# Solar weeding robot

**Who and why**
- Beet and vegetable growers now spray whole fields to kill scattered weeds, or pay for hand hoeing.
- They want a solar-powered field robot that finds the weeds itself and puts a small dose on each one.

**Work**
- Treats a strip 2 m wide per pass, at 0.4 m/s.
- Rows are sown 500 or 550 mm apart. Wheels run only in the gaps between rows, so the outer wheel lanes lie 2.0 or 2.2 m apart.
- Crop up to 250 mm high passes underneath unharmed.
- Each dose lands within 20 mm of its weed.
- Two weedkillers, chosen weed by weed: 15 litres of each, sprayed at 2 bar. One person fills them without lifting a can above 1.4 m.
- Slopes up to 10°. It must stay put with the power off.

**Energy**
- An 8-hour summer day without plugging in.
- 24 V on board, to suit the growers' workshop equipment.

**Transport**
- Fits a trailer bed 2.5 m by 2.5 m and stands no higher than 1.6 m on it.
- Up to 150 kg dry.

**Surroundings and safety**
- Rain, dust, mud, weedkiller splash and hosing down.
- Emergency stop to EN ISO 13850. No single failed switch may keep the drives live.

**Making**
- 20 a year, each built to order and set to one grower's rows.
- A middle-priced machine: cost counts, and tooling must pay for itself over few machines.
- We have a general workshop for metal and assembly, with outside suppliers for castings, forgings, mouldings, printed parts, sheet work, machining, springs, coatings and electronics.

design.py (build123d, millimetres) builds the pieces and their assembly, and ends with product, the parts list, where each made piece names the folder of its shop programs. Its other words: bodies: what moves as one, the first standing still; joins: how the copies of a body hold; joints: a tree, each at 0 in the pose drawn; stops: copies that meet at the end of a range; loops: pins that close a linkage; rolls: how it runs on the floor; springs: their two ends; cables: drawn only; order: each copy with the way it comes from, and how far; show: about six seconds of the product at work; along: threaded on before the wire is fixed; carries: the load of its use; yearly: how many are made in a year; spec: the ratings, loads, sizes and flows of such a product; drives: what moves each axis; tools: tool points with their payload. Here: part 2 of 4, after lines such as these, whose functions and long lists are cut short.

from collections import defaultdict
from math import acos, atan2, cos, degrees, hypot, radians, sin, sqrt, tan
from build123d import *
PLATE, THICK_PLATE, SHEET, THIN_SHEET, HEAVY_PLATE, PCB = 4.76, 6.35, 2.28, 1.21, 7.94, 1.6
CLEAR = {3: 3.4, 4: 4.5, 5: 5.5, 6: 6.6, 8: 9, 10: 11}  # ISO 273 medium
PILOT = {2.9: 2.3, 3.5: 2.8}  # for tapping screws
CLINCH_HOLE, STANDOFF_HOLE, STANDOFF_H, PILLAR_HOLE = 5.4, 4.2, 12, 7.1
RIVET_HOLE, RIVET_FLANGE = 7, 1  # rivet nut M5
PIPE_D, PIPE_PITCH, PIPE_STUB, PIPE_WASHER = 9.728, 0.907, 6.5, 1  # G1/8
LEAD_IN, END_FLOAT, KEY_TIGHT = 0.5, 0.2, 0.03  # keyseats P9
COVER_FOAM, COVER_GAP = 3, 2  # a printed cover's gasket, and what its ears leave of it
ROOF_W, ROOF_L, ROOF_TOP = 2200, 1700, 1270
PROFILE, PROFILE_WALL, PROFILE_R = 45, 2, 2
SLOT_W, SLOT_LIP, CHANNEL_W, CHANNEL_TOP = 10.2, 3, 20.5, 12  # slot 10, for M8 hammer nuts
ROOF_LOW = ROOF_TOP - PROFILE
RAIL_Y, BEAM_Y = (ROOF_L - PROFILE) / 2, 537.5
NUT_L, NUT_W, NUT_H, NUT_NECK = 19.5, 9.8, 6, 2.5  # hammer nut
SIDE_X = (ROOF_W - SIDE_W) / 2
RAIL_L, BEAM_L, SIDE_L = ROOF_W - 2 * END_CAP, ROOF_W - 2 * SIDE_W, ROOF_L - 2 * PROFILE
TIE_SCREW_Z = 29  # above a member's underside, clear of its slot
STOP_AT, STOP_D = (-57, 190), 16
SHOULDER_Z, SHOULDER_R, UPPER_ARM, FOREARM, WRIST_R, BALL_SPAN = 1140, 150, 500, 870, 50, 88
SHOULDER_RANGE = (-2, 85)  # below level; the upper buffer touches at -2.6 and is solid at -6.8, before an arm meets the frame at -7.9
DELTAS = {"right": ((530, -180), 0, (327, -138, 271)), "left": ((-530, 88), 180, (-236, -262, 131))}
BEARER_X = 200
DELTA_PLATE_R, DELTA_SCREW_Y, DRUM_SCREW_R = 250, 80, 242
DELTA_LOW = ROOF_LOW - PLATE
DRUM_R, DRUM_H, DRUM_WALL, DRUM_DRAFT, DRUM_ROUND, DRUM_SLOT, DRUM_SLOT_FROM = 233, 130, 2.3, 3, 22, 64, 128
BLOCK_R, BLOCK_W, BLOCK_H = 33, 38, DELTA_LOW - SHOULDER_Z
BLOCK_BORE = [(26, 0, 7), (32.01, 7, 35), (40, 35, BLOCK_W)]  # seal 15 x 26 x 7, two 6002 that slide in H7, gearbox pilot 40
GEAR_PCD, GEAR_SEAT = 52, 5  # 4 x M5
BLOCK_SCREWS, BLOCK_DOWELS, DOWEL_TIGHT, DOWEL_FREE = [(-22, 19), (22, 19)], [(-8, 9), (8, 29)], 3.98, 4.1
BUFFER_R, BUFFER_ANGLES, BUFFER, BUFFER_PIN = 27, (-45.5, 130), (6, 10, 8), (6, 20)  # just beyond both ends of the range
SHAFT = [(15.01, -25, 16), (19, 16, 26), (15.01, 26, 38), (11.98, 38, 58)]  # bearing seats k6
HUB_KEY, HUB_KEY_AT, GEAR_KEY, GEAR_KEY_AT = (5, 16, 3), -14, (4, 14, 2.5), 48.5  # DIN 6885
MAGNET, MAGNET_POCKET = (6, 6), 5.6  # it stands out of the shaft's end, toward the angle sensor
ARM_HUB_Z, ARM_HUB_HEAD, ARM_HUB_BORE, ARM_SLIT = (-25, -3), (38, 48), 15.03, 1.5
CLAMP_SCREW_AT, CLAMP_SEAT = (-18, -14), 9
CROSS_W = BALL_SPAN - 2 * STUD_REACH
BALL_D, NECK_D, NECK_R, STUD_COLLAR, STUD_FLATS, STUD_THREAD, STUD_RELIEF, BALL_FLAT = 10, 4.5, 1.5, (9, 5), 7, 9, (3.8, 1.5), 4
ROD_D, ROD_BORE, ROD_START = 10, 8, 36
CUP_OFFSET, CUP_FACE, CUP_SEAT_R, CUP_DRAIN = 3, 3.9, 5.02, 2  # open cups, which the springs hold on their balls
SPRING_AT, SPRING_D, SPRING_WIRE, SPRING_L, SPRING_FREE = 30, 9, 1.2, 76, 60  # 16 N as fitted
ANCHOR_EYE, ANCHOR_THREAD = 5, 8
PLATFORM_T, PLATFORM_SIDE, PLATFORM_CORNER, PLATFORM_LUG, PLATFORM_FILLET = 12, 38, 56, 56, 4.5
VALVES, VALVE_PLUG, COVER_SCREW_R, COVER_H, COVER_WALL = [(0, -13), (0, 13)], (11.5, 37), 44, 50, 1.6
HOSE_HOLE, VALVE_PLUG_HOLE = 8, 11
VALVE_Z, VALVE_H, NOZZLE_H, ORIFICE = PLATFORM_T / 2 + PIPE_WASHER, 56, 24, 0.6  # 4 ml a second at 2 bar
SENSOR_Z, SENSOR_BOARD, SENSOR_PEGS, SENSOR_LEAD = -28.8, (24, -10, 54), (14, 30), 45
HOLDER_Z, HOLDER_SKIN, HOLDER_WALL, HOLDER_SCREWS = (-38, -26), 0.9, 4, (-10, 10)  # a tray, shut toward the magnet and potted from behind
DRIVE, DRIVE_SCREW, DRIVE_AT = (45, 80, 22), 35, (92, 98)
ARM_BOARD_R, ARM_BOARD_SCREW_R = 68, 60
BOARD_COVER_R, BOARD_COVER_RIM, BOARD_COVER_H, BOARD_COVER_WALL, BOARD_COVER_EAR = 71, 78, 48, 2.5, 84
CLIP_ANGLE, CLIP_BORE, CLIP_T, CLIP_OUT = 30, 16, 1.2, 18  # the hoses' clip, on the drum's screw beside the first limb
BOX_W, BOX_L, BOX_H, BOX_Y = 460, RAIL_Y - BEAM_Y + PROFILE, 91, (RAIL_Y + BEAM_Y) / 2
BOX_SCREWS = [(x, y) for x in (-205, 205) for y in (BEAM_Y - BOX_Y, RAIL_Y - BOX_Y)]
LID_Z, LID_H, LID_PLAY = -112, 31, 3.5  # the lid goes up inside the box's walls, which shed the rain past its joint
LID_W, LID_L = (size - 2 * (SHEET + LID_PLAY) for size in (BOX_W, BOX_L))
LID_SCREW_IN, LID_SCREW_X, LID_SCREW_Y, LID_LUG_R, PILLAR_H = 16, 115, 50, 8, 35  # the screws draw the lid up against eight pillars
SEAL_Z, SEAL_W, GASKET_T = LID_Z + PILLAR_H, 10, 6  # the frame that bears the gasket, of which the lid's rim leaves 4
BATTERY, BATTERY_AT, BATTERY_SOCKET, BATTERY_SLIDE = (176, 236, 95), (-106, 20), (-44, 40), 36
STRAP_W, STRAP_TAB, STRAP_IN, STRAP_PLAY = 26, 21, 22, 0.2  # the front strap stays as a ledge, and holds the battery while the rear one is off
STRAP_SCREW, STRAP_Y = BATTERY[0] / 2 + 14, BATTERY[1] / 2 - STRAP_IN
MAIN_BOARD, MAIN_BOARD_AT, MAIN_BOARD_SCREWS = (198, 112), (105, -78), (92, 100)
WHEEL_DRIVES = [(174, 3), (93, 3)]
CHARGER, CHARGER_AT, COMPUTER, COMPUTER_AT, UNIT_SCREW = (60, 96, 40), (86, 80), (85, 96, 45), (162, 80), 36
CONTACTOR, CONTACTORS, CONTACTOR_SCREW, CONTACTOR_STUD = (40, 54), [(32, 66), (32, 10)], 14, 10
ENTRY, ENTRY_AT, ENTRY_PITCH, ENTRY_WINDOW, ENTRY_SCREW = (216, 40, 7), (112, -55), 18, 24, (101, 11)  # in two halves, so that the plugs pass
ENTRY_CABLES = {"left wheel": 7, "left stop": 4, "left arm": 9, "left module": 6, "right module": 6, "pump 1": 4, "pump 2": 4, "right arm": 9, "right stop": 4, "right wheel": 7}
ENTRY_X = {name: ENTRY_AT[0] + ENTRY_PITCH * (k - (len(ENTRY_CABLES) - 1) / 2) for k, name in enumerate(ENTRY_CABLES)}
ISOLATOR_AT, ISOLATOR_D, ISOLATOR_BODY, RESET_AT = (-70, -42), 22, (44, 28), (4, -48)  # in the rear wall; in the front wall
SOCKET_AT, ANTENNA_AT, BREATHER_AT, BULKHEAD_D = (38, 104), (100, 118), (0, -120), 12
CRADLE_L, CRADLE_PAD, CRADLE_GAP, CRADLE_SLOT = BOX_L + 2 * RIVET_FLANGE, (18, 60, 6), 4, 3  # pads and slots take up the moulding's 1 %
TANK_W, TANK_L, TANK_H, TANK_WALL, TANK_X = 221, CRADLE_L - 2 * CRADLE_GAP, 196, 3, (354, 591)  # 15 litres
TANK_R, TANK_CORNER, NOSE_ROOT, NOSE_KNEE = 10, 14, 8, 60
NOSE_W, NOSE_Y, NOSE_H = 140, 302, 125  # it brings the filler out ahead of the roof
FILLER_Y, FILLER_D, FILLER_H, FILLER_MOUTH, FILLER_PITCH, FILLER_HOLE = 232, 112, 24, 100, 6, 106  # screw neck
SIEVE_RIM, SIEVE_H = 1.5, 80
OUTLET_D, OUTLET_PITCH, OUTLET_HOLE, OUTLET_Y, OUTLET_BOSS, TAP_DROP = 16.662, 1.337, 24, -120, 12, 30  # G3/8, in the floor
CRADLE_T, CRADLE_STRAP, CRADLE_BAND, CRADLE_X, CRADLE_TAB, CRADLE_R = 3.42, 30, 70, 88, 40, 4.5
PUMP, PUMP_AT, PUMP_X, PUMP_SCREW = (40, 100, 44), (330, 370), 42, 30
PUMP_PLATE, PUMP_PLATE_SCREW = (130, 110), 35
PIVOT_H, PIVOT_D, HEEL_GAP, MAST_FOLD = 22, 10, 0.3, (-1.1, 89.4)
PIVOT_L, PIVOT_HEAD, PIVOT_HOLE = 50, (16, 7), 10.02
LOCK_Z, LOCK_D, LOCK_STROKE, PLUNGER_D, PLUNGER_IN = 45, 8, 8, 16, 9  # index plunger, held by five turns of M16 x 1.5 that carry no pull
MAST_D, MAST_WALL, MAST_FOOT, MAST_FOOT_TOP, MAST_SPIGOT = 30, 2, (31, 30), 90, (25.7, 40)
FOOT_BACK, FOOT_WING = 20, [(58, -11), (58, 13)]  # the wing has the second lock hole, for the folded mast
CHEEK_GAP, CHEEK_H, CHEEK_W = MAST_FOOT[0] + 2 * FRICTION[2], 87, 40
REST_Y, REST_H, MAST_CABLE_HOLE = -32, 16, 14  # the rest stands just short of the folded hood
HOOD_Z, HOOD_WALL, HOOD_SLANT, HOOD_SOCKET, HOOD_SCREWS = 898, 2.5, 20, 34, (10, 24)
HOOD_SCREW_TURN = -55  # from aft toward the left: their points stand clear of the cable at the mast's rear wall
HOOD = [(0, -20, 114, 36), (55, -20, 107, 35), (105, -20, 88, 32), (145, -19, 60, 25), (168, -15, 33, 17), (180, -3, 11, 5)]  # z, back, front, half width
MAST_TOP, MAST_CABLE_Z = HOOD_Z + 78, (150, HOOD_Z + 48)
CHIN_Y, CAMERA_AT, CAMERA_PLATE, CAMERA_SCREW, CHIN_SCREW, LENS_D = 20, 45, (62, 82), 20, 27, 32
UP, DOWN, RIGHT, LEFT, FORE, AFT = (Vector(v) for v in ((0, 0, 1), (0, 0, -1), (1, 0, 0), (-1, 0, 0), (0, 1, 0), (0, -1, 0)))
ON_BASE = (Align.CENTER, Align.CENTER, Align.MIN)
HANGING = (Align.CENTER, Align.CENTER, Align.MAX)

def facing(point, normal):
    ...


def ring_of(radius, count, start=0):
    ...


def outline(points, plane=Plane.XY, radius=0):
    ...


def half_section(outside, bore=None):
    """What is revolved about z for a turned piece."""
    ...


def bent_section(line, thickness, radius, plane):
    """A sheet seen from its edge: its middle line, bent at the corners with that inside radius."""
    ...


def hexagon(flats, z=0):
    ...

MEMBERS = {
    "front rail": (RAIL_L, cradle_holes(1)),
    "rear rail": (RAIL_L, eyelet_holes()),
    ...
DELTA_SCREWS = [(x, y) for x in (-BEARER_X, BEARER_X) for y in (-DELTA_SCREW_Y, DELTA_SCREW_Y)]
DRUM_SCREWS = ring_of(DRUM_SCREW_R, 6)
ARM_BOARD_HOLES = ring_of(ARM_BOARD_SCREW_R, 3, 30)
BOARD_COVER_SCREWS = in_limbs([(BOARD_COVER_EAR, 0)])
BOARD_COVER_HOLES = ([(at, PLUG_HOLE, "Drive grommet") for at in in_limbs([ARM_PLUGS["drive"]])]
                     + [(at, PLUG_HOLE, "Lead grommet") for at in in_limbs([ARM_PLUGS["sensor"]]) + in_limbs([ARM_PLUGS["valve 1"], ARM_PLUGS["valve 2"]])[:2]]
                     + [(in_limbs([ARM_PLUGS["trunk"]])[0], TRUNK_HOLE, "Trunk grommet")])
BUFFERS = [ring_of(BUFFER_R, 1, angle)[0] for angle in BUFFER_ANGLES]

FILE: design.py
def platform_core(inset=0, z=0):
    """The triangle between the three rod pairs, with its corners cut off."""
    with BuildSketch(Plane.XY.offset(z)) as sketch:
        RegularPolygon(PLATFORM_SIDE - inset, 3, major_radius=False, rotation=30)
        RegularPolygon(PLATFORM_CORNER - inset, 3, major_radius=False, rotation=90, mode=Mode.INTERSECT)
        fillet(sketch.vertices(), 6 - inset)
    return sketch.sketch


def platform_outline():
    with BuildSketch() as sketch:
        add(platform_core())
        with PolarLocations(PLATFORM_LUG - 15, 3, 90):
            RectangleRounded(30, CROSS_W, 1)
        fillet(sketch.vertices().filter_by(lambda v: abs(hypot(v.X, v.Y) - hypot(PLATFORM_SIDE, CROSS_W / 2)) < 0.01), PLATFORM_FILLET)
    return sketch.sketch


COVER_SCREWS = ring_of(COVER_SCREW_R, 3, 30)
PLATFORM_STUDS = [(Vector(WRIST_R, way * CROSS_W / 2).rotate(Axis.Z, a), (FORE * way).rotate(Axis.Z, a)) for a in (90, 210, 330) for way in (1, -1)]


def make_platform():
    with BuildPart() as platform:
        extrude(platform_outline(), PLATFORM_T / 2, both=True)
        with Locations(*VALVES):
            Hole(PIPE_D / 2)
        with Locations(*COVER_SCREWS):
            Hole(1.95)
        with Locations(*[facing(*stud) for stud in PLATFORM_STUDS]):
            Hole(2.5, STUD_THREAD + 2)
    return platform.part


def make_valve_cover():
    with BuildPart() as cover:
        extrude(platform_core(), COVER_H)
        fillet(cover.edges().group_by(Axis.Z)[-1], 4)
        extrude(platform_core(COVER_WALL), COVER_H - 3, mode=Mode.SUBTRACT)
        with Locations(*ring_of(COVER_SCREW_R + 3, 3, 30)):
            Cylinder(8, 14, align=ON_BASE)
        with Locations(*COVER_SCREWS):
            Hole(PILOT[3.5] / 2, 12)
        with Locations((0, 0, COVER_H)):
            with Locations(*VALVES):
                Hole(HOSE_HOLE / 2, 4)
                with Locations((VALVE_PLUG[0], 0)):
                    Hole(VALVE_PLUG_HOLE / 2, 4)
    return cover.part


def make_valve():
    with BuildPart() as valve:
        revolve(half_section([(PIPE_D, -PIPE_STUB, 0), (21, 0, 12), (19, 12, 40), (6, 40, VALVE_H)], [(2, -PIPE_STUB, VALVE_H)]), Axis.Z)
        with Locations((VALVE_PLUG[0] - 1, 0, VALVE_PLUG[1])):
            Box(8, 8, 10, align=HANGING)
    return valve.part


def make_nozzle():
    with BuildPart() as nozzle:
        revolve(half_section([(PIPE_D, -PIPE_STUB, 0), (11, 0, 16), (7, 16, NOZZLE_H)]), Axis.Z)
        extrude(hexagon(13), 6)
        with Locations(facing((0, 0, -PIPE_STUB), DOWN)):
            CounterBoreHole(ORIFICE / 2, 1, PIPE_STUB + NOZZLE_H - 1)
    return nozzle.part


def sensor_outline(grown, z):
    width, low, high = SENSOR_BOARD
    with BuildSketch(Plane.XY.offset(z)) as sketch:
        with Locations((0, -(low + high) / 2)):
            RectangleRounded(width + 2 * grown, high - low + 2 * grown, 2 + grown)
    return sketch.sketch


def make_sensor_holder():
    back, front = HOLDER_Z
    with BuildPart() as holder:
        extrude(sensor_outline(HOLDER_WALL, back), front - back)
        with Locations((0, -BLOCK_H, back)):
            Box(SENSOR_BOARD[0] + 2 * HOLDER_WALL, BLOCK_H / 2, front - back, align=(Align.CENTER, Align.MIN, Align.MIN))
        extrude(sensor_outline(0.3, back), SENSOR_Z - back, mode=Mode.SUBTRACT)
        extrude(sensor_outline(-1, SENSOR_Z), front - HOLDER_SKIN - SENSOR_Z, mode=Mode.SUBTRACT)
        with Locations(*[(0, -y, front) for y in SENSOR_PEGS]):
            Cylinder(1.5, front - SENSOR_Z + PCB, align=HANGING)
        with Locations(Plane.XZ.offset(BLOCK_H)), Locations(*[(x, sum(HOLDER_Z) / 2) for x in HOLDER_SCREWS]):
            Hole(PILOT[3.5] / 2, 12)
    return holder.part


def make_sensor_potting():
    with BuildPart() as potting:
        extrude(sensor_outline(0.3, HOLDER_Z[0] + 2), SENSOR_Z - PCB - HOLDER_Z[0] - 2)
    return potting.part


def make_sensor_board():
    with BuildPart() as board:
        extrude(sensor_outline(0, 0), PCB)
        with Locations(*[(0, -y) for y in SENSOR_PEGS]):
            Hole(1.6)
    return board.part


def make_arm_board():
    with BuildPart() as board:
        Cylinder(ARM_BOARD_R, PCB, align=ON_BASE)
        with Locations(*ARM_BOARD_HOLES):
            Hole(1.6)
    return board.part


def make_board_cover():
    """Hangs from the delta plate's underside, z = 0."""
    with BuildPart() as cover:
        Cylinder(BOARD_COVER_R + BOARD_COVER_WALL, BOARD_COVER_H, align=HANGING)
        fillet(cover.edges().sort_by(Axis.Z)[0], 4)
        Cylinder(BOARD_COVER_RIM, 8, align=HANGING)
        with PolarLocations(BOARD_COVER_EAR - 6, 3, 90):
            Box(12, 10, 8, align=HANGING)
        split(bisect_by=Plane.XY.offset(-COVER_GAP), keep=Keep.BOTTOM)
        Hole(BOARD_COVER_R, BOARD_COVER_H - BOARD_COVER_WALL)
        with Locations(*BOARD_COVER_SCREWS):
            Cylinder(5, 8, align=HANGING)
            Hole(CLEAR[4] / 2)
        for at, d, _ in BOARD_COVER_HOLES:
            with Locations(at):
                Hole(d / 2)
    return cover.part


def make_cover_gasket():
    return make_ring(2 * BOARD_COVER_R, 2 * BOARD_COVER_RIM, COVER_FOAM)


def make_hose_clip():
    """Its tab lies on z = 0, and its loop beside that, along y."""
    with BuildPart() as clip:
        with BuildSketch(Plane.XZ):
            with Locations((-6, 0)):
                Rectangle(CLIP_OUT + 6, CLIP_T, align=Align.MIN)
            with Locations((CLIP_OUT, CLIP_BORE / 2 + 2)):
                Circle(CLIP_BORE / 2 + 1.8)
                Circle(CLIP_BORE / 2, mode=Mode.SUBTRACT)
        extrude(amount=6, both=True)
        Hole(CLEAR[4] / 2)
    return clip.part


def make_servo_drive():
    with BuildPart() as drive:
        Box(DRIVE[0], DRIVE[1], 3.5, align=ON_BASE)
        Box(DRIVE[0], 2 * DRIVE_SCREW - 12, DRIVE[2], align=ON_BASE)
        with GridLocations(0, 2 * DRIVE_SCREW, 1, 2):
            Hole(CLEAR[4] / 2)
    return drive.part


# ======== Control box
def tray_wall(reach, height, plane):
    """The section across a tray: its base on z = 0 and two walls, all outside sizes."""
    x, low = (reach - SHEET) / 2, SHEET / 2
    return bent_section([(-x, height), (-x, low), (x, low), (x, height)], SHEET, SHEET, plane)


def tray(width, length, height):
    """A bent tray, open upward."""
    with BuildPart() as part:  # the corner seams and reliefs are filled with sealant after coating, and are drawn open
        extrude(tray_wall(length, height, Plane.YZ), width / 2 - 2 * SHEET, both=True)
        extrude(tray_wall(width, height, Plane.XZ), length / 2 - 2 * SHEET, both=True)
        with Locations((0, 0, 3 * SHEET)):
            with GridLocations(0, length - SHEET, 1, 2):
                Box(width - 2 * SHEET - 0.6, SHEET, height - 3 * SHEET, align=ON_BASE)
            with GridLocations(width - SHEET, 0, 2, 1):
                Box(SHEET, length - 2 * SHEET - 0.6, height - 3 * SHEET, align=ON_BASE)
    return part.part


def around(centre, dx, dy):
    return [(centre[0] + x, centre[1] + y) for x in sorted({-dx, dx}) for y in sorted({-dy, dy})]


MAIN_BOARD_HOLES = [hole for dx in (0, MAIN_BOARD_SCREWS[0]) for hole in around(MAIN_BOARD_AT, dx, MAIN_BOARD_SCREWS[1] / 2)]
UNIT_HOLES = around(CHARGER_AT, 0, UNIT_SCREW) + around(COMPUTER_AT, 0, UNIT_SCREW) + [hole for at in CONTACTORS for hole in around(at, 0, CONTACTOR_SCREW)]
STRAP_HOLES = around(BATTERY_AT, STRAP_SCREW, STRAP_Y)
WHEEL_DRIVE_HOLES = [hole for at in WHEEL_DRIVES for hole in around(at, DRIVE_SCREW, 0)]
ENTRY_HOLES = around(ENTRY_AT, *ENTRY_SCREW)
LID_HOLES = around((0, 0), LID_SCREW_X, BOX_L / 2 - LID_SCREW_IN) + around((0, 0), BOX_W / 2 - LID_SCREW_IN, LID_SCREW_Y)


def make_control_box():
    with BuildPart() as box:
        add(mirror(tray(BOX_W, BOX_L, BOX_H), Plane.XY, mode=Mode.PRIVATE))
        for d, holes in ((CLEAR[8], BOX_SCREWS), (STANDOFF_HOLE, MAIN_BOARD_HOLES), (CLEAR[4], UNIT_HOLES),
                         (CLINCH_HOLE, STRAP_HOLES + WHEEL_DRIVE_HOLES), (BULKHEAD_D + 0.3, [SOCKET_AT])):
            with Locations(*holes):
                Hole(d / 2, SHEET + 1)
        with BuildSketch(Plane.XZ.offset(BOX_L / 2)):
            with Locations(ENTRY_AT):
                RectangleRounded(ENTRY_PITCH * len(ENTRY_CABLES), ENTRY_WINDOW, 4)
            with Locations(*ENTRY_HOLES):
                Circle(CLINCH_HOLE / 2)
            with Locations(ISOLATOR_AT):
                Circle(ISOLATOR_D / 2 + 0.15)
        extrude(amount=-SHEET, mode=Mode.SUBTRACT)
        with Locations(Plane.XZ.offset(-BOX_L / 2)), Locations(RESET_AT):
            Hole(STOP_D / 2 + 0.15, SHEET)
    return box.part


def seal_outline(width):
    """A strip along the inside of the box's walls."""
    with BuildSketch() as sketch:
        RectangleRounded(BOX_W - 2 * SHEET, BOX_L - 2 * SHEET, 2)
        RectangleRounded(BOX_W - 2 * (SHEET + width), BOX_L - 2 * (SHEET + width), 3, mode=Mode.SUBTRACT)
    return sketch.sketch


def make_seal_frame():
    with BuildPart() as frame:
        with BuildSketch():
            add(seal_outline(SEAL_W))
            with Locations(*LID_HOLES):
                Circle(LID_LUG_R)
                Circle(PILLAR_HOLE / 2, mode=Mode.SUBTRACT)
        extrude(amount=SHEET)
    return frame.part


def make_box_lid():
    with BuildPart() as lid:
        add(tray(LID_W, LID_L, LID_H))
        with Locations(ANTENNA_AT, BREATHER_AT):
            Hole(BULKHEAD_D / 2 + 0.15)
        with Locations(*LID_HOLES):
            Hole(CLEAR[4] / 2)
    return lid.part


def make_box_gasket():
    with BuildPart() as gasket:
        extrude(seal_outline(SEAL_W), GASKET_T)
    return gasket.part


def make_battery_strap():
    """A stirrup, with a stop for the battery's end toward +y."""
    x, y = (BATTERY[0] + SHEET) / 2 + STRAP_PLAY, STRAP_IN + SHEET / 2 + STRAP_PLAY
    low, high = SHEET / 2, BATTERY[2] + SHEET / 2
    with BuildPart() as strap:
        line = [(-x - STRAP_TAB, low), (-x, low), (-x, high), (x, high), (x, low), (x + STRAP_TAB, low)]
        extrude(bent_section(line, SHEET, SHEET, Plane.XZ), STRAP_W / 2, both=True)
        extrude(bent_section([(0, high), (y, high), (y, high - STRAP_TAB)], SHEET, SHEET, Plane.YZ), STRAP_W / 2, both=True)
        with GridLocations(2 * STRAP_SCREW, 0, 2, 1):
            Hole(CLEAR[4] / 2)
    return strap.part


def make_unit(size, screw=0, fins=0):
    """A bought case that stands on z = 0, with two M4 holes in its back."""
    with BuildPart() as unit:
        with BuildSketch():
            RectangleRounded(*size[:2], 5)
        extrude(amount=size[2])
        fillet(unit.edges().group_by(Axis.Z)[-1], 3)
        if fins:
            with Locations((0, 0, size[2])), GridLocations(7, 0, fins, 1):
                Box(3.5, size[1] - 36, 10, mode=Mode.SUBTRACT)
        if screw:
            with GridLocations(0, 2 * screw, 1, 2):
                Hole(2, 8)
    return unit.part


def make_battery():
    """With its socket and its fuse sunk in the rear face."""
    with BuildPart() as battery:
        add(make_unit(BATTERY))
        with BuildSketch(Plane.XZ.offset(BATTERY[1] / 2)):
            with Locations((-BATTERY_SOCKET[0], BATTERY_SOCKET[1])):
                RectangleRounded(38, 17, 2)
            with Locations((0, BATTERY_SOCKET[1])):
                RectangleRounded(12, 32, 2)
        extrude(amount=-3, mode=Mode.SUBTRACT)
    return battery.part


def make_contactor():
    with BuildPart() as contactor:
        revolve(half_section([(CONTACTOR[0], 0, CONTACTOR[1])]), Axis.Z)
        with Locations((0, 0, CONTACTOR[1])), GridLocations(0, 2 * CONTACTOR_STUD, 1, 2):
            Cylinder(3, 12, align=ON_BASE)
        with GridLocations(0, 2 * CONTACTOR_SCREW, 1, 2):
            Hole(2, 8)
    return contactor.part


def make_main_board():
    with BuildPart() as board:
        with BuildSketch():
            RectangleRounded(*MAIN_BOARD, 3)
            with GridLocations(*MAIN_BOARD_SCREWS, 3, 2):
                Circle(1.6, mode=Mode.SUBTRACT)
        extrude(amount=PCB)
    return board.part


def make_entry_plate():
    """One half, which lies on the +y side of the cables."""
    with BuildPart() as plate:
        with BuildSketch():
            RectangleRounded(*ENTRY[:2], 6)
            for name, d in ENTRY_CABLES.items():
                with Locations((ENTRY_X[name] - ENTRY_AT[0], 0)):
                    Circle(d / 2, mode=Mode.SUBTRACT)
            with Locations(*around((0, 0), *ENTRY_SCREW)):
                Circle(CLEAR[4] / 2, mode=Mode.SUBTRACT)
        extrude(amount=ENTRY[2])
        split(bisect_by=Plane.XZ, keep=Keep.BOTTOM)
    return plate.part


def make_turned_unit(steps, bore=None):
    """A round bought part."""
    with BuildPart() as unit:
        revolve(half_section(steps, bore), Axis.Z)
    return unit.part


def make_isolator():
    """It goes in from inside the box; the wall's outer face is z = 0."""
    with BuildPart() as switch:
        revolve(half_section([(ISOLATOR_BODY[0], -SHEET - ISOLATOR_BODY[1], -SHEET), (ISOLATOR_D, -SHEET, 10)]), Axis.Z)
        with Locations((0, 0, 10)):
            Box(6, 18, 20, align=ON_BASE)
    return switch.part


def make_stop_button():
    with BuildPart() as button:
        revolve(half_section([(STOP_D, -34, 0), (22, 0, 5), (12, 5, 17)]), Axis.Z)
        with Locations((0, 0, 17)):
            Cylinder(13, 9, align=ON_BASE)
        fillet(button.edges().sort_by(Axis.Z)[-1], 6)
    return button.part


# ======== Spray system
def tank_body(inset):
    """The tank's outside, or with inset = wall its inside, hanging from z = 0. The nose's floor falls toward the outlet."""
    with BuildSketch() as plan:
        Rectangle(TANK_W - 2 * inset, TANK_L - 2 * inset)
        Rectangle(NOSE_W - 2 * inset, NOSE_Y - inset, align=(Align.CENTER, Align.MIN))
        fillet(plan.vertices().filter_by(lambda v: abs(v.X) < TANK_W / 2 - 2 * TANK_WALL and v.Y < TANK_L / 2 + 1), NOSE_ROOT + inset)
        fillet(plan.vertices().filter_by(lambda v: abs(v.X) > TANK_W / 2 - 2 * TANK_WALL or v.Y > FILLER_Y), TANK_CORNER - inset)
    knee, tip = Vector(TANK_L / 2 + 2 * TANK_CORNER, -TANK_H), Vector(NOSE_Y, -NOSE_H)
    with BuildSketch(Plane.YZ) as side:
        add(outline([(-TANK_L, 0), (-TANK_L, -TANK_H), tuple(knee)[:2], tuple(tip + (tip - knee) / 2)[:2], (2 * NOSE_Y, 0)]))
        fillet(side.vertices().group_by(Axis.Y)[0].sort_by(Axis.X)[-1], NOSE_KNEE)
        if inset:
            offset(amount=-inset)
    with BuildPart() as body:
        extrude(plan.sketch, -TANK_H)
        extrude(side.sketch, TANK_W, both=True, mode=Mode.INTERSECT)
        rims = [edge for face in body.faces() if abs(face.normal_at().Z) > 0.5 for edge in face.edges()]
        fillet([edge for edge in rims if rims.count(edge) == 1], TANK_R - inset)
    return body.part


def make_tank():
    with BuildPart() as tank:
        add(tank_body(0))
        add(tank_body(TANK_WALL), mode=Mode.SUBTRACT)
        with Locations((0, FILLER_Y, 0)):
            Hole(FILLER_HOLE / 2, 2 * TANK_WALL)
        with Locations(facing((0, OUTLET_Y, -TANK_H), DOWN)):
            Hole(OUTLET_HOLE / 2, 2 * TANK_WALL)
    return tank.part


def make_tank_cradle():
    x, y, low = (TANK_W + CRADLE_T) / 2 + CRADLE_GAP, (CRADLE_L + CRADLE_T) / 2, -TANK_H - CRADLE_T / 2
    top = TIE_SCREW_Z + CRADLE_SLOT + 10
    with BuildPart() as cradle:
        for way in (-1, 1):
            strap = bent_section([(-y, top), (-y, low), (y, low), (y, top)], CRADLE_T, CRADLE_R, Plane.YZ.offset(way * CRADLE_X))
            extrude(strap, CRADLE_STRAP / 2, both=True)
        tabs = [(-x, low + CRADLE_TAB), (-x, low), (x, low), (x, low + CRADLE_TAB)]
        extrude(bent_section(tabs, CRADLE_T, CRADLE_R, Plane.XZ), CRADLE_BAND / 2, both=True)
        inner = CRADLE_X - CRADLE_STRAP / 2
        fillet(cradle.edges().filter_by(Axis.Z).filter_by(lambda edge: abs(edge.center().Y) < CRADLE_BAND and abs(abs(edge.center().X) - inner) < 0.01), 30)
        with BuildSketch(Plane.XZ), Locations((-CRADLE_X, TIE_SCREW_Z), (CRADLE_X, TIE_SCREW_Z)):
            SlotCenterToCenter(2 * CRADLE_SLOT, CLEAR[5], rotation=90)
        extrude(amount=CRADLE_L, both=True, mode=Mode.SUBTRACT)
    return cradle.part


def make_filler_neck():
    return make_turned_unit([(FILLER_HOLE, -TANK_WALL, 0), (FILLER_D + 6, 0, 4), (FILLER_D, 4, FILLER_H)], [(FILLER_MOUTH, -TANK_WALL, FILLER_H)])


def make_tank_cap():
    with BuildPart() as cap:
        revolve(half_section([(FILLER_D + 7, 6, FILLER_H + 5)]), Axis.Z)
        with Locations((0, 0, 6)), PolarLocations(FILLER_D / 2 + 3, 12, 15):
            Cylinder(3, FILLER_H - 3, align=ON_BASE)  # grips
        Hole(FILLER_D / 2, FILLER_H + SIEVE_RIM)
    return cap.part


def make_filler_sieve():
    basket = FILLER_MOUTH - 0.4
    with BuildPart() as sieve:
        revolve(half_section([(basket, -SIEVE_H, 0), (FILLER_D - 4, 0, SIEVE_RIM)]), Axis.Z)
        Hole(basket / 2 - 1.5, SIEVE_H - 1.5)
    return sieve.part


def make_outlet_boss():
    return make_turned_unit([(OUTLET_HOLE, -TANK_WALL, 0), (40, 0, 3), (28, 3, OUTLET_BOSS)], [(OUTLET_D, -TANK_WALL, OUTLET_BOSS)])


def make_tank_outlet():
    with BuildPart() as outlet:
        revolve(half_section([(OUTLET_D, -10, 0), (24, 0, TAP_DROP + 8), (28, TAP_DROP + 8, TAP_DROP + 30)]), Axis.Z)  # thread, tap, strainer's bowl
        with Locations(facing((0, 0, 12), FORE)):
            Cylinder(4, 18, align=ON_BASE)
        with Locations((0, 18, 12)):
            Box(30, 4, 8)  # the tap's handle
        with Locations(facing((0, 0, TAP_DROP), LEFT)):
            Cylinder(7, 30, align=ON_BASE)  # coupling
    return outlet.part


def make_pump_plate():
    with BuildPart() as plate:
        with BuildSketch():
            RectangleRounded(*PUMP_PLATE, 8)
            with GridLocations(0, 2 * PUMP_PLATE_SCREW, 1, 2):
                Circle(CLEAR[8] / 2, mode=Mode.SUBTRACT)
            with GridLocations(2 * PUMP_X, 2 * PUMP_SCREW, 2, 2):
                Circle(CLEAR[4] / 2, mode=Mode.SUBTRACT)
        extrude(amount=PLATE)
    return plate.part


def make_pump():
    """Hangs from z = 0: motor aft, head forward, inlet on the head's face and two outlets under it."""
    width, length, height = PUMP
    with BuildPart() as pump:
        Box(width - 16, 2 * PUMP_SCREW + 14, 12, align=HANGING)
        with Locations(facing((0, 0, -height / 2 - 2), FORE)):
            Cylinder(width / 2 - 3, length)
        with Locations((0, length / 2, 0)):
            Box(width, 34, height, align=(Align.CENTER, Align.MAX, Align.MAX))
        with Locations(facing((0, length / 2, -height / 2), FORE), *[facing((x, length / 2 - 17, -height), DOWN) for x in (-10, 10)]):
            Cylinder(3, 12, align=ON_BASE)
        with GridLocations(0, 2 * PUMP_SCREW, 1, 2):
            Hole(2, 8)
    return pump.part


# ======== Mast
def make_mast_cheek(plunger):
    """Flat, about the pivot. The left one has the plunger's thread, and lets the pivot screw's head through to the foot."""
    with BuildPart() as cheek:
        with BuildSketch() as sketch:
            with Locations((0, -PIVOT_H)):
                Rectangle(CHEEK_W, CHEEK_H, align=(Align.CENTER, Align.MIN))
            fillet(sketch.vertices().group_by(Axis.Y)[-1], 15)
        extrude(amount=HEAVY_PLATE)
        Hole((PIVOT_HEAD[0] + 0.1 if plunger else PIVOT_HOLE) / 2)
        if plunger:
            with Locations((0, LOCK_Z)):
                Hole(PLUNGER_D / 2)
    return cheek.part


LOCK_HOLES = [ring_of(LOCK_Z, 1, 90 - fold)[0] for fold in (0, MAST_FOLD[1])]


def mast_foot_outline():
    """Seen along the pivot: the square heel stops the mast just past upright, the round one lets it fold back."""
    half, heel, neck, top = MAST_FOOT[1] / 2, PIVOT_H - HEEL_GAP, MAST_FOOT_TOP - 15, MAST_FOOT_TOP + MAST_SPIGOT[1]
    with BuildSketch() as sketch:
        add(outline([(-FOOT_BACK, -heel), (half, -heel), *FOOT_WING, (half, neck), (half, top), (-half, top), (-half, neck), (-FOOT_BACK, FOOT_BACK)]))
        fillet(sketch.vertices().filter_by_position(Axis.Y, -heel + 1, neck + 1), 10)
        fillet(sketch.vertices().group_by(Axis.Y)[0].sort_by(Axis.X)[0], FOOT_BACK + 1)
    return sketch.sketch


def make_mast_foot():
    top = Plane((0, MAST_FOOT_TOP, 0), z_dir=FORE)
    with BuildPart() as foot:
        extrude(mast_foot_outline(), MAST_FOOT[0] / 2, both=True)
        split(bisect_by=top, keep=Keep.BOTTOM)
        with Locations(top):
            Cylinder(MAST_SPIGOT[0] / 2, MAST_SPIGOT[1], align=ON_BASE)
        chamfer(foot.edges().group_by(Axis.Y)[-1], LEAD_IN)
        Hole(PIVOT_HOLE / 2)
        with Locations(*LOCK_HOLES):
            Hole(LOCK_D / 2 + 0.05)
    return foot.part


HOOD_SCREW_WAY = AFT.rotate(Axis.Z, HOOD_SCREW_TURN)
MAST_HOLES = ([((MAST_D / 2, 0, MAST_CABLE_Z[0]), RIGHT, MAST_CABLE_HOLE), ((0, MAST_D / 2, MAST_CABLE_Z[1]), FORE, MAST_CABLE_HOLE)]
              + [(HOOD_SCREW_WAY * (MAST_D / 2) + UP * (HOOD_Z + z), HOOD_SCREW_WAY, PILOT[3.5]) for z in HOOD_SCREWS])


def make_mast():
    with BuildPart() as mast:
        with BuildSketch(Plane.XY.offset(MAST_FOOT_TOP)):
            Circle(MAST_D / 2)
            Circle(MAST_D / 2 - MAST_WALL, mode=Mode.SUBTRACT)
        extrude(amount=MAST_TOP - MAST_FOOT_TOP)
        for place, outward, d in MAST_HOLES:
            with Locations(facing(place, outward)):
                Hole(d / 2, 3 * MAST_WALL)
    return mast.part


def hood_body(inset):
    """The hood's outside, or its hollow, which follows the same sections and ends under the solid tip."""
    with BuildPart() as body:
        for z, back, front, half in HOOD:
            with BuildSketch(Plane((0, (back + front) / 2, z), x_dir=FORE)):
                Ellipse((front - back) / 2 - inset, half - inset)
        loft()
        if inset:
            split(bisect_by=Plane.XY.offset(HOOD[-2][0]), keep=Keep.BOTTOM)
    return body.part


CHIN = Pos(0, CHIN_Y, 0) * Rot(HOOD_SLANT, 0, 0) * Pos(0, CAMERA_AT, 0)  # the hood's slanted mouth; the camera looks out along -z


def make_hood():
    with BuildPart() as hood:
        add(hood_body(0))
        add(hood_body(HOOD_WALL), mode=Mode.SUBTRACT)
        with Locations((0, -1)):
            Cylinder(MAST_D / 2 + 3.5, HOOD_SOCKET, align=ON_BASE)
        with Locations(CHIN), GridLocations(2 * CHIN_SCREW + 3, 0, 2, 1):
            Cylinder(5.5, 14, align=ON_BASE)
        with Locations(CHIN), GridLocations(2 * CHIN_SCREW, 0, 2, 1):
            Hole(PILOT[2.9] / 2, 10)
        split(bisect_by=Plane(CHIN), keep=Keep.TOP)
        Hole(MAST_D / 2 + 0.4, HOOD_SOCKET + 1)
        for z in HOOD_SCREWS:
            with Locations(Rot(0, 0, HOOD_SCREW_TURN) * facing((0, HOOD[0][1], z), AFT)):
                CounterBoreHole(1.95, 3.6, 2, 8)
    return hood.part


def make_camera_plate():
    with BuildPart() as plate:
        with BuildSketch():
            SlotOverall(CAMERA_PLATE[1], CAMERA_PLATE[0] + 4, rotation=90)
            Circle(LENS_D / 2 + 0.2, mode=Mode.SUBTRACT)
            with GridLocations(2 * CHIN_SCREW, 0, 2, 1):
                Circle(CLEAR[3] / 2, mode=Mode.SUBTRACT)
            with GridLocations(0, 2 * CAMERA_SCREW + 4, 1, 2):
                Circle(CLEAR[3] / 2, mode=Mode.SUBTRACT)
        extrude(amount=-SHEET)
    return plate.part


def make_camera():
    with BuildPart() as camera:
        Box(34, 2 * CAMERA_SCREW + 12, 6, align=ON_BASE)
        with Locations((0, 0, -6)):
            Cylinder(LENS_D / 2, 36, align=ON_BASE)  # sealed tube over a C-mount lens
        with Locations((0, 0, 30)):
            Box(29, 29, 34, align=ON_BASE)
        with Locations(facing((0, -14.5, 40), AFT)):
            Cylinder(4, 5, align=ON_BASE)  # M8 socket
        with GridLocations(0, 2 * CAMERA_SCREW + 4, 1, 2):
            Hole(1.5, 6)
    return camera.part


def make_pivot_screw():
    with BuildPart() as screw:
        revolve(half_section([(8, -PIVOT_L - 13, -PIVOT_L), (PIVOT_D - 0.03, -PIVOT_L, 0), (PIVOT_HEAD[0], 0, PIVOT_HEAD[1])]), Axis.Z)
        extrude(hexagon(5, PIVOT_HEAD[1]), -4, mode=Mode.SUBTRACT)
    return screw.part


def make_plunger_body():
    with BuildPart() as body:
        revolve(half_section([(PLUNGER_D, -PLUNGER_IN, 0), (17, 0, 22)]), Axis.Z)
        extrude(hexagon(19), 8)
        Hole(2.55)
        with Locations((0, 0, -PLUNGER_IN)):
            Hole(LOCK_D / 2 + 0.03, 11 + LOCK_STROKE)
    return body.part


def make_plunger_pin():
    with BuildPart() as pin:
        revolve(half_section([(LOCK_D, -PLUNGER_IN - LOCK_STROKE, 11 - PLUNGER_IN), (5, 11 - PLUNGER_IN, 22), (31, 22, 40)]), Axis.Z)
    return pin.part


# ======== Standard parts
SOCKET_HEADS = {3: (5.5, 2.5), 5: (8.5, 4), 6: (10, 5)}  # ISO 4762: head, key
BUTTON_HEADS = {4: (7.6, 2.2, 2.5), 5: (9.5, 2.75, 3), 8: (14, 4.4, 5), 10: (17.5, 5.5, 6)}  # ISO 7380: head, height, key
HEXAGONS = {8: (13, 5.3), 10: (16, 6.4)}  # ISO 4017: flats, height
PAN_HEADS = {2.9: (5.5, 2.4), 3.5: (6.6, 2.9)}
BEARINGS = {6002: (15, 20.4, 32, 9), 6004: (20, 27, 42, 12), 6205: (25, 33.6, 52, 15), 6805: (25, 28.8, 37, 7)}


def make_cap_screw(d, length):
    head, key = SOCKET_HEADS[d]
    with BuildPart() as screw:
        revolve(half_section([(d, -length, 0)]), Axis.Z)
        Cylinder(head / 2, d, align=ON_BASE)
        extrude(hexagon(key, d), -d / 2, mode=Mode.SUBTRACT)
    return screw.part


def make_button_screw(d, length):
    head, height, key = BUTTON_HEADS[d]
    with BuildPart() as screw:
        revolve(outline([(0, -length), (d / 2 - 0.5, -length), (d / 2, 0.5 - length), (d / 2, 0), (head / 2, 0), (head / 2, height * 0.15),
                         (head * 0.4, height * 0.65), (head * 0.22, height), (0, height)], Plane.XZ), Axis.Z)
        extrude(hexagon(key, height), -height * 0.6, mode=Mode.SUBTRACT)
    return screw.part


def make_hex_bolt(d, length):
    with BuildPart() as bolt:
        revolve(half_section([(d, -length, 0)]), Axis.Z)
        extrude(hexagon(HEXAGONS[d][0]), HEXAGONS[d][1])
    return bolt.part

def make_tapping_screw(d, length):
    head, height = PAN_HEADS[d]
    with BuildPart() as screw:
        revolve(outline([(0, -length), (d / 10, -length), (d / 2, 0.8 * d - length), (d / 2, 0), (head / 2, 0), (head / 2, height * 0.58),
                         (head / 3, height), (0, height)], Plane.XZ), Axis.Z)
        with Locations((0, 0, height)), PolarLocations(0, 2, 0, 180):
            Box(d, d / 5, height, mode=Mode.SUBTRACT)
    return screw.part


def make_nut(d, flats, height, collar=0):
    with BuildPart() as nut:
        extrude(hexagon(flats), height)
        if collar:
            Cylinder(flats * 0.45, collar, align=ON_BASE)
        Hole(d / 2)
    return nut.part


def make_hammer_nut():
    """As locked across a slot along x. Its neck lies between the lips: the two round corners let it turn in, the two square ones stop it there."""
    with BuildPart() as nut:
        Cylinder(NUT_L / 2, NUT_H, align=ON_BASE)
        Box(NUT_W, NUT_L, 2 * NUT_H, mode=Mode.INTERSECT)
        with BuildSketch() as neck:
            Rectangle(NUT_W, NUT_W)
            fillet(neck.vertices().filter_by(lambda v: v.X * v.Y < 0), NUT_W / 2)
        extrude(amount=-NUT_NECK)
        Hole(4)
    return nut.part


def make_ring(bore, outside, width):
    with BuildPart() as ring:
        Cylinder(outside / 2, width, align=ON_BASE)
        Hole(bore / 2)
    return ring.part


def make_inner_ring(size):
    bore, land, _, width = BEARINGS[size]
    return make_turned_unit([(land, 0, width)], [(bore, 0, width)])


def make_outer_ring(size):
    _, land, outside, width = BEARINGS[size]
    return make_turned_unit([(outside, 0, width)], [(land + 0.1, 0, width)])


def make_lip_seal(shaft, outside):
    with BuildPart() as seal:
        r, rim = shaft / 2, outside / 2 + 0.1  # DIN 3760: the rubber case is 0.2 over its bore
        revolve(outline([(r, 1), (r + 1, 0), (rim, 0), (rim, 7), (rim - 1.5, 7), (rim - 1.5, 2), (r + 2, 2), (r + 2, 5), (r, 5)], Plane.XZ), Axis.Z)
    return seal.part


def make_key(key):
    with BuildPart() as part:
        with BuildSketch():
            SlotOverall(key[1], key[0])
        extrude(amount=key[0])
    return part.part


def make_clinch_nut():
    with BuildPart() as nut:
        Cylinder(3.95, 2, align=ON_BASE)
        Cylinder(CLINCH_HOLE / 2, 0.9, align=HANGING)
        Hole(2)
    return nut.part


def make_rivet_nut():
    """As set, with its bulge behind the wall."""
    with BuildPart() as nut:
        Cylinder(5, RIVET_FLANGE, align=ON_BASE)
        Cylinder(RIVET_HOLE / 2, 9, align=HANGING)
        with Locations((0, 0, -PROFILE_WALL)):
            Cylinder(4.5, 1.5, align=HANGING)
        with Locations((0, 0, RIVET_FLANGE)):
            CounterBoreHole(2.5, 2.8, RIVET_FLANGE + 3.5)
    return nut.part


def make_o_ring(bore, cord):
    with BuildPart() as ring:
        Torus((bore + cord) / 2, cord / 2)
    return ring.part


def make_grommet(hole, wall, cable):
    # It goes round its cable by a slit, which is drawn shut
    return make_turned_unit([(hole + 1.5, -wall - 2.5, -wall - 0.5), (hole, -wall - 0.5, 0), (hole + 5, 0, 2.5)], [(cable, -wall - 2.5, 2.5)])


def make_tie(held, loop, lift):
    """A cable tie round a held section (width, height, radius), with a loop for the lines on its +y side."""
    with BuildPart() as tie:
        with BuildSketch():
            RectangleRounded(held[0] + 2, held[1] + 2, held[2] + 0.99)
            with Locations((0, lift)):
                Circle(loop / 2 + 1.5)
                Circle(loop / 2, mode=Mode.SUBTRACT)
            RectangleRounded(held[0], held[1], held[2] - 0.01, mode=Mode.SUBTRACT)
        extrude(amount=2.4, both=True)
    return tie.part


def make_cable_holder():
    with BuildPart() as holder:
        Box(19, 19, 4, align=ON_BASE)
        with BuildSketch(Plane.XZ):
            with Locations((0, 15)):
                Circle(12)
                Circle(11, mode=Mode.SUBTRACT)
        extrude(amount=2.4, both=True)
    return holder.part


# ======== Where every copy goes, and in which order
# Machine screws, ball studs and spring anchors without a lock nut or lock washer are set with medium thread-locker, which also seals those in the box's top.
places, bodies = defaultdict(list), defaultdict(list, frame=[])
joins, joints, loops, springs, drives, tools, cables = [], [], [], [], [], [], []
HANDS = {"right": 1, "left": -1}


def at_point(place, *point):
    return (place * Pos(*point)).position


def z_of(place):
    return Plane(place).z_dir


class Steps(list):
    """Steps of assembly. Each one also records where its copies lie, and the body that they move with."""

    def __init__(self, body="frame"):
        super().__init__()
        self.body = body

    def copy(self, piece, place, body=None):
        places[piece].append(place)
        name = f"{piece}-{len(places[piece])}"
        bodies[body or self.body].append(name)
        return name

    def put(self, piece, place, way=None, travel=40, body=None, path=None, **joined):
        """One copy, by default from its own +z, or along a path from its place outward; joined: kind of join = the copies that it is joined to."""
        name = self.copy(piece, place, body)
        self.append({"put": [name], **({"path": path} if path else {"from": way or z_of(place), "travel": travel})})
        for kind, others in joined.items():
            joins.extend([name, other, kind] for other in ([others] if isinstance(others, str) else others))
        return name

    def unit(self, parts, way, travel):
        """The parts of one bought unit, each (piece, place, body)."""
        names = [self.copy(*part) for part in parts]
        self.append({"put": names, "from": way, "travel": travel})
        return names

    def screws(self, piece, seats, body=None, travel=None):
        """Screws that go in side by side; their length ends their name."""
        travel = travel or float(piece.rpartition("x")[2]) + 2
        return self.unit([(piece, seat, body) for seat in seats], z_of(seats[0]), travel)

    def bearing(self, size, place, way, travel, inner, outer):
        """inner, outer: the body of each ring, and the copy that it is pressed to, if that is there already."""
        rings = self.unit([(f"Bearing {size} inner ring", place, inner[0]), (f"Bearing {size} outer ring", place, outer[0])], way, travel)
        joins.extend([ring, seat[1], "press"] for ring, seat in zip(rings, (inner, outer)) if seat[1])
        return rings

    def group(self, name, steps, way=None, travel=None, path=None):
        self.extend([{"group": name, "steps": steps}, {"put": ["@" + name], **({"path": path} if path else {"from": way, "travel": travel})}])

    def tie(self, piece, place, held, body):
        name = self.copy(piece, place, body)
        self.append({"put": [name], "in_place": "tied"})
        joins.append([name, held, "tie"])

    def pour(self, piece, place, wetted):
        name = self.copy(piece, place)
        self.append({"put": [name], "in_place": "poured"})
        joins.extend([name, other, "glue"] for other in wetted)


def on_plane(place, points, z, normal=UP):
    return [place * facing((x, y, z), normal) for x, y in points]


def key_place(place, key, at, shaft_d):
    return place * Location(Plane((shaft_d / 2 - key[2], 0, at), x_dir=UP, z_dir=RIGHT))


def hinge(name, on, moves, at, axis, **more):
    joints.append({"name": name, "type": "hinge", "on": on, "moves": moves, "at": at, "axis": axis, **more})


order = Steps()


def hang(name, steps, points, thickness, turn=0):
    """Bolts a group under the frame, by hammer nuts in the profile's slots."""
    for x, y in points:
        order.put("Hammer nut M8", Pos(x, y, ROOF_LOW + SLOT_LIP) * Rot(0, 0, turn), DOWN, 15)
        order[-1]["turn"] = {"at": [x, y, ROOF_LOW], "axis": UP, "angle": -90}
    order.group(name, steps, DOWN, 60)
    order.screws("Button screw M8x16" if thickness > SHEET else "Button screw M8x12", on_plane(Pos(), points, ROOF_LOW - thickness, DOWN))


# ---- The roof frame is TIG welded in a jig
def lying(x, y, turn=0):
    return Pos(x, y, ROOF_LOW) * Rot(0, 0, turn)


rear_rail = order.put("Rear rail", lying(0, -RAIL_Y))
side_rails = [order.put("Side rail", lying(hand * SIDE_X, 0, hand * 90), travel=60, weld=rear_rail) for hand in HANDS.values()]
front_rail = order.put("Front rail", lying(0, RAIL_Y), travel=60, weld=side_rails)
beams = [order.put(piece, lying(0, y), travel=60, weld=side_rails) for piece, y in (("Rear beam", -BEAM_Y), ("Front beam", BEAM_Y))]
order.put("Spine", lying(0, -BOX_Y, 90), travel=60, weld=[rear_rail, beams[0]])
bearers = {x: order.put("Bearer", lying(x, 0, 90), travel=60, weld=beams)
           for x in [0] + [place[0] + dx for place, _, _ in DELTAS.values() for dx in (-BEARER_X, BEARER_X)]}
PIVOT = Vector(0, RAIL_Y, ROOF_TOP + PIVOT_H)
MAST_HINGE, MAST = Location(Plane(PIVOT, x_dir=FORE, z_dir=RIGHT)), Pos(PIVOT)
for piece, z in (("Plunger cheek", -CHEEK_GAP / 2 - HEAVY_PLATE), ("Mast cheek", CHEEK_GAP / 2)):
    order.put(piece, MAST_HINGE * Pos(0, 0, z), UP, weld=front_rail)
for rail, y in ((rear_rail, -RAIL_Y), (front_rail, RAIL_Y)):
    for hand in HANDS.values():
        order.put("End cap", Location(Plane((hand * RAIL_L / 2, y, ROOF_LOW + PROFILE / 2), x_dir=FORE * hand, z_dir=RIGHT * hand)), glue=rail)
for member, kind, y in ((front_rail, "front rail", RAIL_Y), (rear_rail, "rear rail", -RAIL_Y), (beams[0], "rear beam", -BEAM_Y), (beams[1], "front beam", BEAM_Y)):
    for place, outward, d in MEMBERS[kind][1]:
        if d == RIVET_HOLE:
            order.put("Rivet nut M5", lying(0, y) * facing(place, outward), travel=12, stake=member)


# ---- Delta arms
class Limb:
    """One of a delta's three limbs, for a place of the platform."""

    def __init__(self, side, k, platform=None):
        (x, y), turn, posed = DELTAS[side]
        around_z = Rot(0, 0, turn + 90 + 120 * k)
        self.name, self.radial, self.rods = f"{side} {k + 1}", Pos(x, y, 0) * around_z, {}
        self.shoulder = self.radial * Pos(SHOULDER_R, 0, SHOULDER_Z) * Rot(-90, 0, 0)
        self.wrist = at_point(Pos(platform or posed) * around_z, WRIST_R, 0, 0)
        out, down, aside = (self.shoulder.inverse() * Pos(self.wrist)).position
        reach = hypot(out, down)
        self.angle = degrees(atan2(down, out) - acos((UPPER_ARM**2 + reach**2 + aside**2 - FOREARM**2) / (2 * UPPER_ARM * reach)))
        self.arm = self.shoulder * Rot(0, 0, self.angle)
        self.elbow, self.axis = at_point(self.arm, UPPER_ARM, 0, 0), z_of(self.shoulder)
        self.rod = (self.wrist - self.elbow).normalized()
        self.apart = (self.axis - self.rod * self.axis.dot(self.rod)).normalized()

    def ball(self, end, way):
        return (self.elbow, self.wrist)[end] + self.axis * (way * BALL_SPAN / 2)

    def cup(self, end, way):
        return Location(Plane(self.ball(end, way) + self.apart * (way * CUP_OFFSET), x_dir=self.apart * way, z_dir=self.rod * (1 - 2 * end)))


def build_shoulder(limb):
    place, body, axis = limb.shoulder, f"arm {limb.name}", limb.axis
    shaft_steps = Steps(body)
    shaft = shaft_steps.put("Shoulder shaft", limb.arm)
    for z, way in ((BLOCK_BORE[1][1], -1), (SHAFT[1][2], 1)):  # pressed on by their inner rings; the outer rings then slide into the block
        shaft_steps.bearing(6002, place * Pos(0, 0, z), axis * way, 45, (body, shaft), ("frame", None))
    shaft_steps.put("Key 4x14", key_place(limb.arm, GEAR_KEY, GEAR_KEY_AT, 12), press=shaft)
    shaft_steps.put("Sensor magnet", place * Pos(0, 0, SHAFT[0][1] + MAGNET_POCKET - MAGNET[1]), -axis, glue=shaft)  # magnetised across its diameter
    steps = Steps()
    block = steps.put("Shoulder block", place)
    steps.group(f"shaft {limb.name}", shaft_steps, axis, 70)
    motor = steps.unit([("Shoulder gearmotor", place, "frame"), ("Shoulder gear output", limb.arm, body)], axis, 30)
    steps.screws("Cap screw M5x40", on_plane(place, ring_of(GEAR_PCD / 2, 4), GEAR_SEAT, DOWN))
    steps.put("Shaft seal 15", place, -axis, press=block)
    for seat in on_plane(place, BUFFERS, 0, DOWN):
        pin = steps.put("Stop pin", seat * Pos(0, 0, BUFFER[2] - BUFFER_PIN[1]), travel=15, press=block)
        steps.put("Buffer", seat, travel=10, press=pin)
    steps.put("Key 5x16", key_place(limb.arm, HUB_KEY, HUB_KEY_AT, SHAFT[0][0]), travel=6, body=body, press=shaft)
    for x, z in BLOCK_DOWELS:
        steps.put("Dowel 4x12", place * facing((x, 7.5 - BLOCK_H, z), AFT), press=block)
    arm_steps, along = Steps(body), Plane(limb.arm).x_dir
    hub = arm_steps.put("Arm hub", limb.arm)
    limb.tube = arm_steps.put("Arm tube", limb.arm * Pos(ARM_HUB_HEAD[1], 0, 0), along, glue=hub)
    arm_steps.put("Elbow", limb.arm * Pos(UPPER_ARM, 0, 0), along, glue=limb.tube)
    for way in (1, -1):
        arm_steps.put("Ball stud", limb.arm * facing((UPPER_ARM, 0, way * CROSS_W / 2), UP * way))
    steps.group(f"upper arm {limb.name}", arm_steps, -axis, 70)
    steps.screws("Cap screw M5x20", [limb.arm * facing((CLAMP_SCREW_AT[0], CLAMP_SEAT, CLAMP_SCREW_AT[1]), FORE)], body)
    joins.append([hub, shaft, "clamp"])
    hinge(f"shoulder {limb.name}", "frame", body, place.position, axis, range=[end - limb.angle for end in SHOULDER_RANGE])
    # 100 W flat motor, 0.25 N m rated and 0.47 at the drive's limit, through 40:1 at 80 %
    drives.append({"joint": f"shoulder {limb.name}", "by": motor, "rated": 8, "peak": 15, "speed": 300, "brake": True})
    return steps


def build_forearm(limb, side):
    for way, letter in ((1, "a"), (-1, "b")):
        body = f"rod {limb.name}{letter}"
        steps = Steps(body)
        limb.rods[letter] = steps.put("Rod", limb.cup(0, way))
        for end in (0, 1):
            steps.put("Ball cup", limb.cup(end, way), -z_of(limb.cup(end, way)), glue=limb.rods[letter])
            steps.put("Spring anchor", limb.cup(end, way) * facing((-ROD_D / 2, 0, SPRING_AT), LEFT), travel=12)
        order.group(body, steps, limb.apart * way, 20)
        joints.append({"name": f"elbow {limb.name}{letter}", "type": "ball", "on": f"arm {limb.name}", "moves": body, "at": limb.ball(0, way), "axis": limb.axis})
        wrist = {"type": "ball", "at": limb.ball(1, way), "axis": limb.axis}
        if body == f"rod {side} 1a":
            joints.append({"name": f"wrist {side}", "on": body, "moves": f"{side} platform", **wrist})
        else:
            loops.append({"between": [body, f"{side} platform"], **wrist})
    for end in (0, 1):
        a, b = (at_point(limb.cup(end, way), -ROD_D / 2 - ANCHOR_EYE, 0, SPRING_AT) for way in (1, -1))
        along = (b - a).normalized()
        start = (a + b - along * SPRING_L) / 2
        spring = order.put("Rod spring", facing(start, along), limb.rod * (1 - 2 * end), 20, body=f"rod {limb.name}a")
        springs.append({"copy": spring, "from": [f"rod {limb.name}a", start], "to": [f"rod {limb.name}b", start + along * SPRING_L]})


# Both arms reach 30 past the middle. The controller lets only one at a time into that strip, and keeps both clear of legs and ground.
LIMBS = {side: [Limb(side, k) for k in range(3)] for side in DELTAS}
PLATFORM = {side: Pos(posed) * Rot(0, 0, turn) for side, (_, turn, posed) in DELTAS.items()}
HOLDER_R, HOLDER_DROP, ARM_TIES, ROD_TIES, TIE_LIFT = 238, 15, (230, 420), (110, 370, 630), (34.5, 14.5)
ELBOW_LOOP, WRIST_LOOP, WRIST_ARCH = 235, 360, 150  # of hoses and valve leads, before their corners are rounded
CLIPS = {side: limbs[0].radial * Rot(0, 0, CLIP_ANGLE) * Pos(DRUM_SCREW_R, 0, DELTA_LOW - DRUM_WALL) * Rot(180, 0, 0) for side, limbs in LIMBS.items()}
for side, ((x, y), turn, _) in DELTAS.items():
    base, steps = Pos(x, y, DELTA_LOW) * Rot(0, 0, turn), Steps()
    plate = steps.put("Delta plate", base)
    for seat in on_plane(base, ARM_BOARD_HOLES, PLATE, DOWN):
        steps.put("Standoff M3x12", seat, UP, 15, press=plate)
    board = base * Pos(0, 0, PLATE - STANDOFF_H) * Rot(0, 180, 0)
    steps.put("Arm board", board)
    steps.screws("Cap screw M3x6", on_plane(board, ARM_BOARD_HOLES, PCB))
    cover_steps = Steps()
    cover = cover_steps.put("Board cover", base)
    for at, _, grommet in BOARD_COVER_HOLES:
        cover_steps.put(grommet, base * facing((*at, -BOARD_COVER_H), DOWN), travel=10, snap=cover)
    steps.put("Cover gasket", base * Pos(0, 0, -COVER_FOAM), DOWN, glue=plate)
    steps.group(f"{side} board cover", cover_steps, DOWN, 50)
    steps.screws("Button screw M4x12", on_plane(base, BOARD_COVER_SCREWS, -8, DOWN))
    for limb in LIMBS[side]:
        drive = limb.radial * Pos(*DRIVE_AT, DELTA_LOW) * Rot(0, 180, 0)
        steps.put("Servo drive", drive)
        steps.screws("Button screw M4x8", on_plane(drive, [(0, -DRIVE_SCREW), (0, DRIVE_SCREW)], 3.5))
    for limb in LIMBS[side]:
        steps.group(f"shoulder unit {limb.name}", build_shoulder(limb), DOWN, 20)
        steps.screws("Cap screw M6x16", on_plane(limb.radial, [(SHOULDER_R + dx, z) for dx, z in BLOCK_SCREWS], ROOF_LOW))
        sensor = Steps()
        holder = sensor.put("Sensor holder", limb.shoulder)
        sensor.pour("Sensor potting", limb.shoulder, [holder, sensor.put("Sensor board", limb.shoulder * Pos(0, 0, SENSOR_Z - PCB), -limb.axis, 15)])
        steps.group(f"sensor {limb.name}", sensor, -limb.axis, 15)
        steps.screws("Tapping screw 3.5x13", on_plane(limb.radial, [(SHOULDER_R + dx, sum(HOLDER_Z) / 2) for dx in HOLDER_SCREWS], ROOF_LOW))
    limb = LIMBS[side][0]  # it carries the hoses and valve leads
    steps.put("Cable holder", limb.radial * Pos(HOLDER_R, 0, DELTA_LOW) * Rot(180, 0, 90), travel=10, glue=plate)
    hang(f"{side} delta", steps, [(x + dx, y + dy) for dx, dy in DELTA_SCREWS], PLATE, 90)
    order.put("Drum", base, DOWN, 135)
    order.put("Hose clip", CLIPS[side], travel=20)
    seats = [seat for seat in on_plane(base, DRUM_SCREWS, -DRUM_WALL, DOWN) if (seat.position - CLIPS[side].position).length > 1]
    order.screws("Button screw M4x8", [*seats, CLIPS[side] * Pos(0, 0, CLIP_T)])

    place, steps = PLATFORM[side], Steps(f"{side} platform")
    platform = steps.put("Platform", place)
    for stud in PLATFORM_STUDS:
        steps.put("Ball stud", place * facing(*stud), travel=11)
    for dx, dy in VALVES:
        for piece, way in (("Valve", UP), ("Nozzle", DOWN)):
            port = place * facing((dx, dy, way.Z * PLATFORM_T / 2), way)
            steps.put("Sealing washer", port)
            steps.put(piece, port * Pos(0, 0, PIPE_WASHER))
    steps.put("Valve cover", place * Pos(0, 0, PLATFORM_T / 2), travel=60)
    steps.screws("Tapping screw 3.5x19", on_plane(place, COVER_SCREWS, -PLATFORM_T / 2, DOWN))
    order.group(f"{side} sprayer", steps, UP, 40)
    tools.append({"on": platform, "at": at_point(place, 0, 0, -VALVE_Z - NOZZLE_H), "payload_kg": 0.3})
    for each in LIMBS[side]:
        build_forearm(each, side)
    for along in ARM_TIES:
        order.tie("Arm tie", limb.arm * Location(Plane((along, 0, 0), x_dir=FORE, z_dir=RIGHT)), limb.tube, f"arm {limb.name}")
    for along in ROD_TIES:
        order.tie("Rod tie", limb.cup(0, 1) * Pos(0, 0, along) * Rot(0, 0, 180), limb.rods["a"], f"rod {limb.name}a")

# ---- Control box
BOX, steps = Pos(0, BOX_Y, ROOF_LOW), Steps()


def under_top(at, drop=SHEET):
    return BOX * Pos(*at, -drop) * Rot(0, 180, 0)


def on_wall(at, way=-1, out=0):
    return BOX * Location(Plane((at[0], way * (BOX_L / 2 + out), at[1]), x_dir=RIGHT, z_dir=FORE * way))


box = steps.put("Control box", BOX)
SEAL, seal_steps = BOX * Pos(0, 0, SEAL_Z), Steps()
seal_frame = seal_steps.put("Seal frame", SEAL)
for seat in on_plane(SEAL, LID_HOLES, SHEET, DOWN):
    seal_steps.put("Standoff M4x35", seat, UP, 40, press=seal_frame)
steps.group("seal frame", seal_steps, DOWN, 30)
joins.append([seal_frame, box, "weld"])  # TIG, stitched, and sealed like the corners
for seat in on_plane(BOX, STRAP_HOLES + WHEEL_DRIVE_HOLES, 0):
    steps.put("Clinch nut M4", seat, travel=5, press=box)
for at in ENTRY_HOLES:
    steps.put("Clinch nut M4", on_wall(at, out=-SHEET) * Rot(180, 0, 0), path=[FORE * 30, DOWN * 80], press=box)
for seat in on_plane(BOX, MAIN_BOARD_HOLES, 0, DOWN):
    steps.put("Standoff M3x12", seat, UP, 15, press=box)
steps.put("Box gasket", SEAL * Pos(0, 0, -GASKET_T), DOWN, glue=seal_frame)
for half in (Pos(), Pos(0, 0, ENTRY[2]) * Rot(180, 0, 0)):
    steps.put("Cable entry plate", on_wall(ENTRY_AT) * half, AFT)
steps.screws("Button screw M4x12", [on_wall(at, out=ENTRY[2]) for at in ENTRY_HOLES])
steps.put("Isolator", on_wall(ISOLATOR_AT), path=[FORE * 65, DOWN * 100])
steps.put("Lock nut M22", on_wall(ISOLATOR_AT))
steps.put("Reset button", on_wall(RESET_AT, 1))
steps.put("Lock nut M16", on_wall(RESET_AT, 1, -SHEET) * Rot(180, 0, 0))
steps.put("Camera socket", BOX * Pos(*SOCKET_AT))
steps.put("Thin nut M12", under_top(SOCKET_AT))
steps.put("Main board", under_top(MAIN_BOARD_AT, STANDOFF_H), travel=100)
steps.screws("Cap screw M3x6", on_plane(BOX, MAIN_BOARD_HOLES, -STANDOFF_H - PCB, DOWN))
for at in WHEEL_DRIVES:
    steps.put("Servo drive", under_top(at) * Rot(0, 0, 90), travel=110)
steps.screws("Button screw M4x8", on_plane(BOX, WHEEL_DRIVE_HOLES, -SHEET - 3.5, DOWN))
for piece, at in (("Solar charger", CHARGER_AT), ("Computer", COMPUTER_AT), *[("Contactor", at) for at in CONTACTORS]):
    steps.put(piece, under_top(at), travel=110)
steps.screws("Button screw M4x8", on_plane(BOX, UNIT_HOLES, 0))
for way in (1, -1):
    strap = under_top((BATTERY_AT[0], BATTERY_AT[1] + way * STRAP_Y)) * Rot(0, 0, 90 - 90 * way)
    if way < 0:
        steps.put("Battery", under_top(BATTERY_AT), path=[AFT * BATTERY_SLIDE, DOWN * 110])
    steps.put("Battery strap", strap, travel=110)
    steps.screws("Button screw M4x8", on_plane(strap, around((0, 0), STRAP_SCREW, 0), SHEET))
hang("control box", steps, [(x, y + BOX_Y) for x, y in BOX_SCREWS], SHEET)
LID, steps = BOX * Pos(0, 0, LID_Z), Steps()
steps.put("Box lid", LID)
for piece, at in (("Radio antenna", ANTENNA_AT), ("Breather", BREATHER_AT)):
    steps.put(piece, LID * facing((*at, 0), DOWN))
    steps.put("Thin nut M12", LID * Pos(*at, SHEET))
order.group("lid", steps, DOWN, 40)
order.screws("Button screw M4x12", on_plane(LID, LID_HOLES, 0, DOWN))

# ---- Pumps and tanks
steps = Steps()
steps.put("Pump plate", Pos(*PUMP_AT, DELTA_LOW))
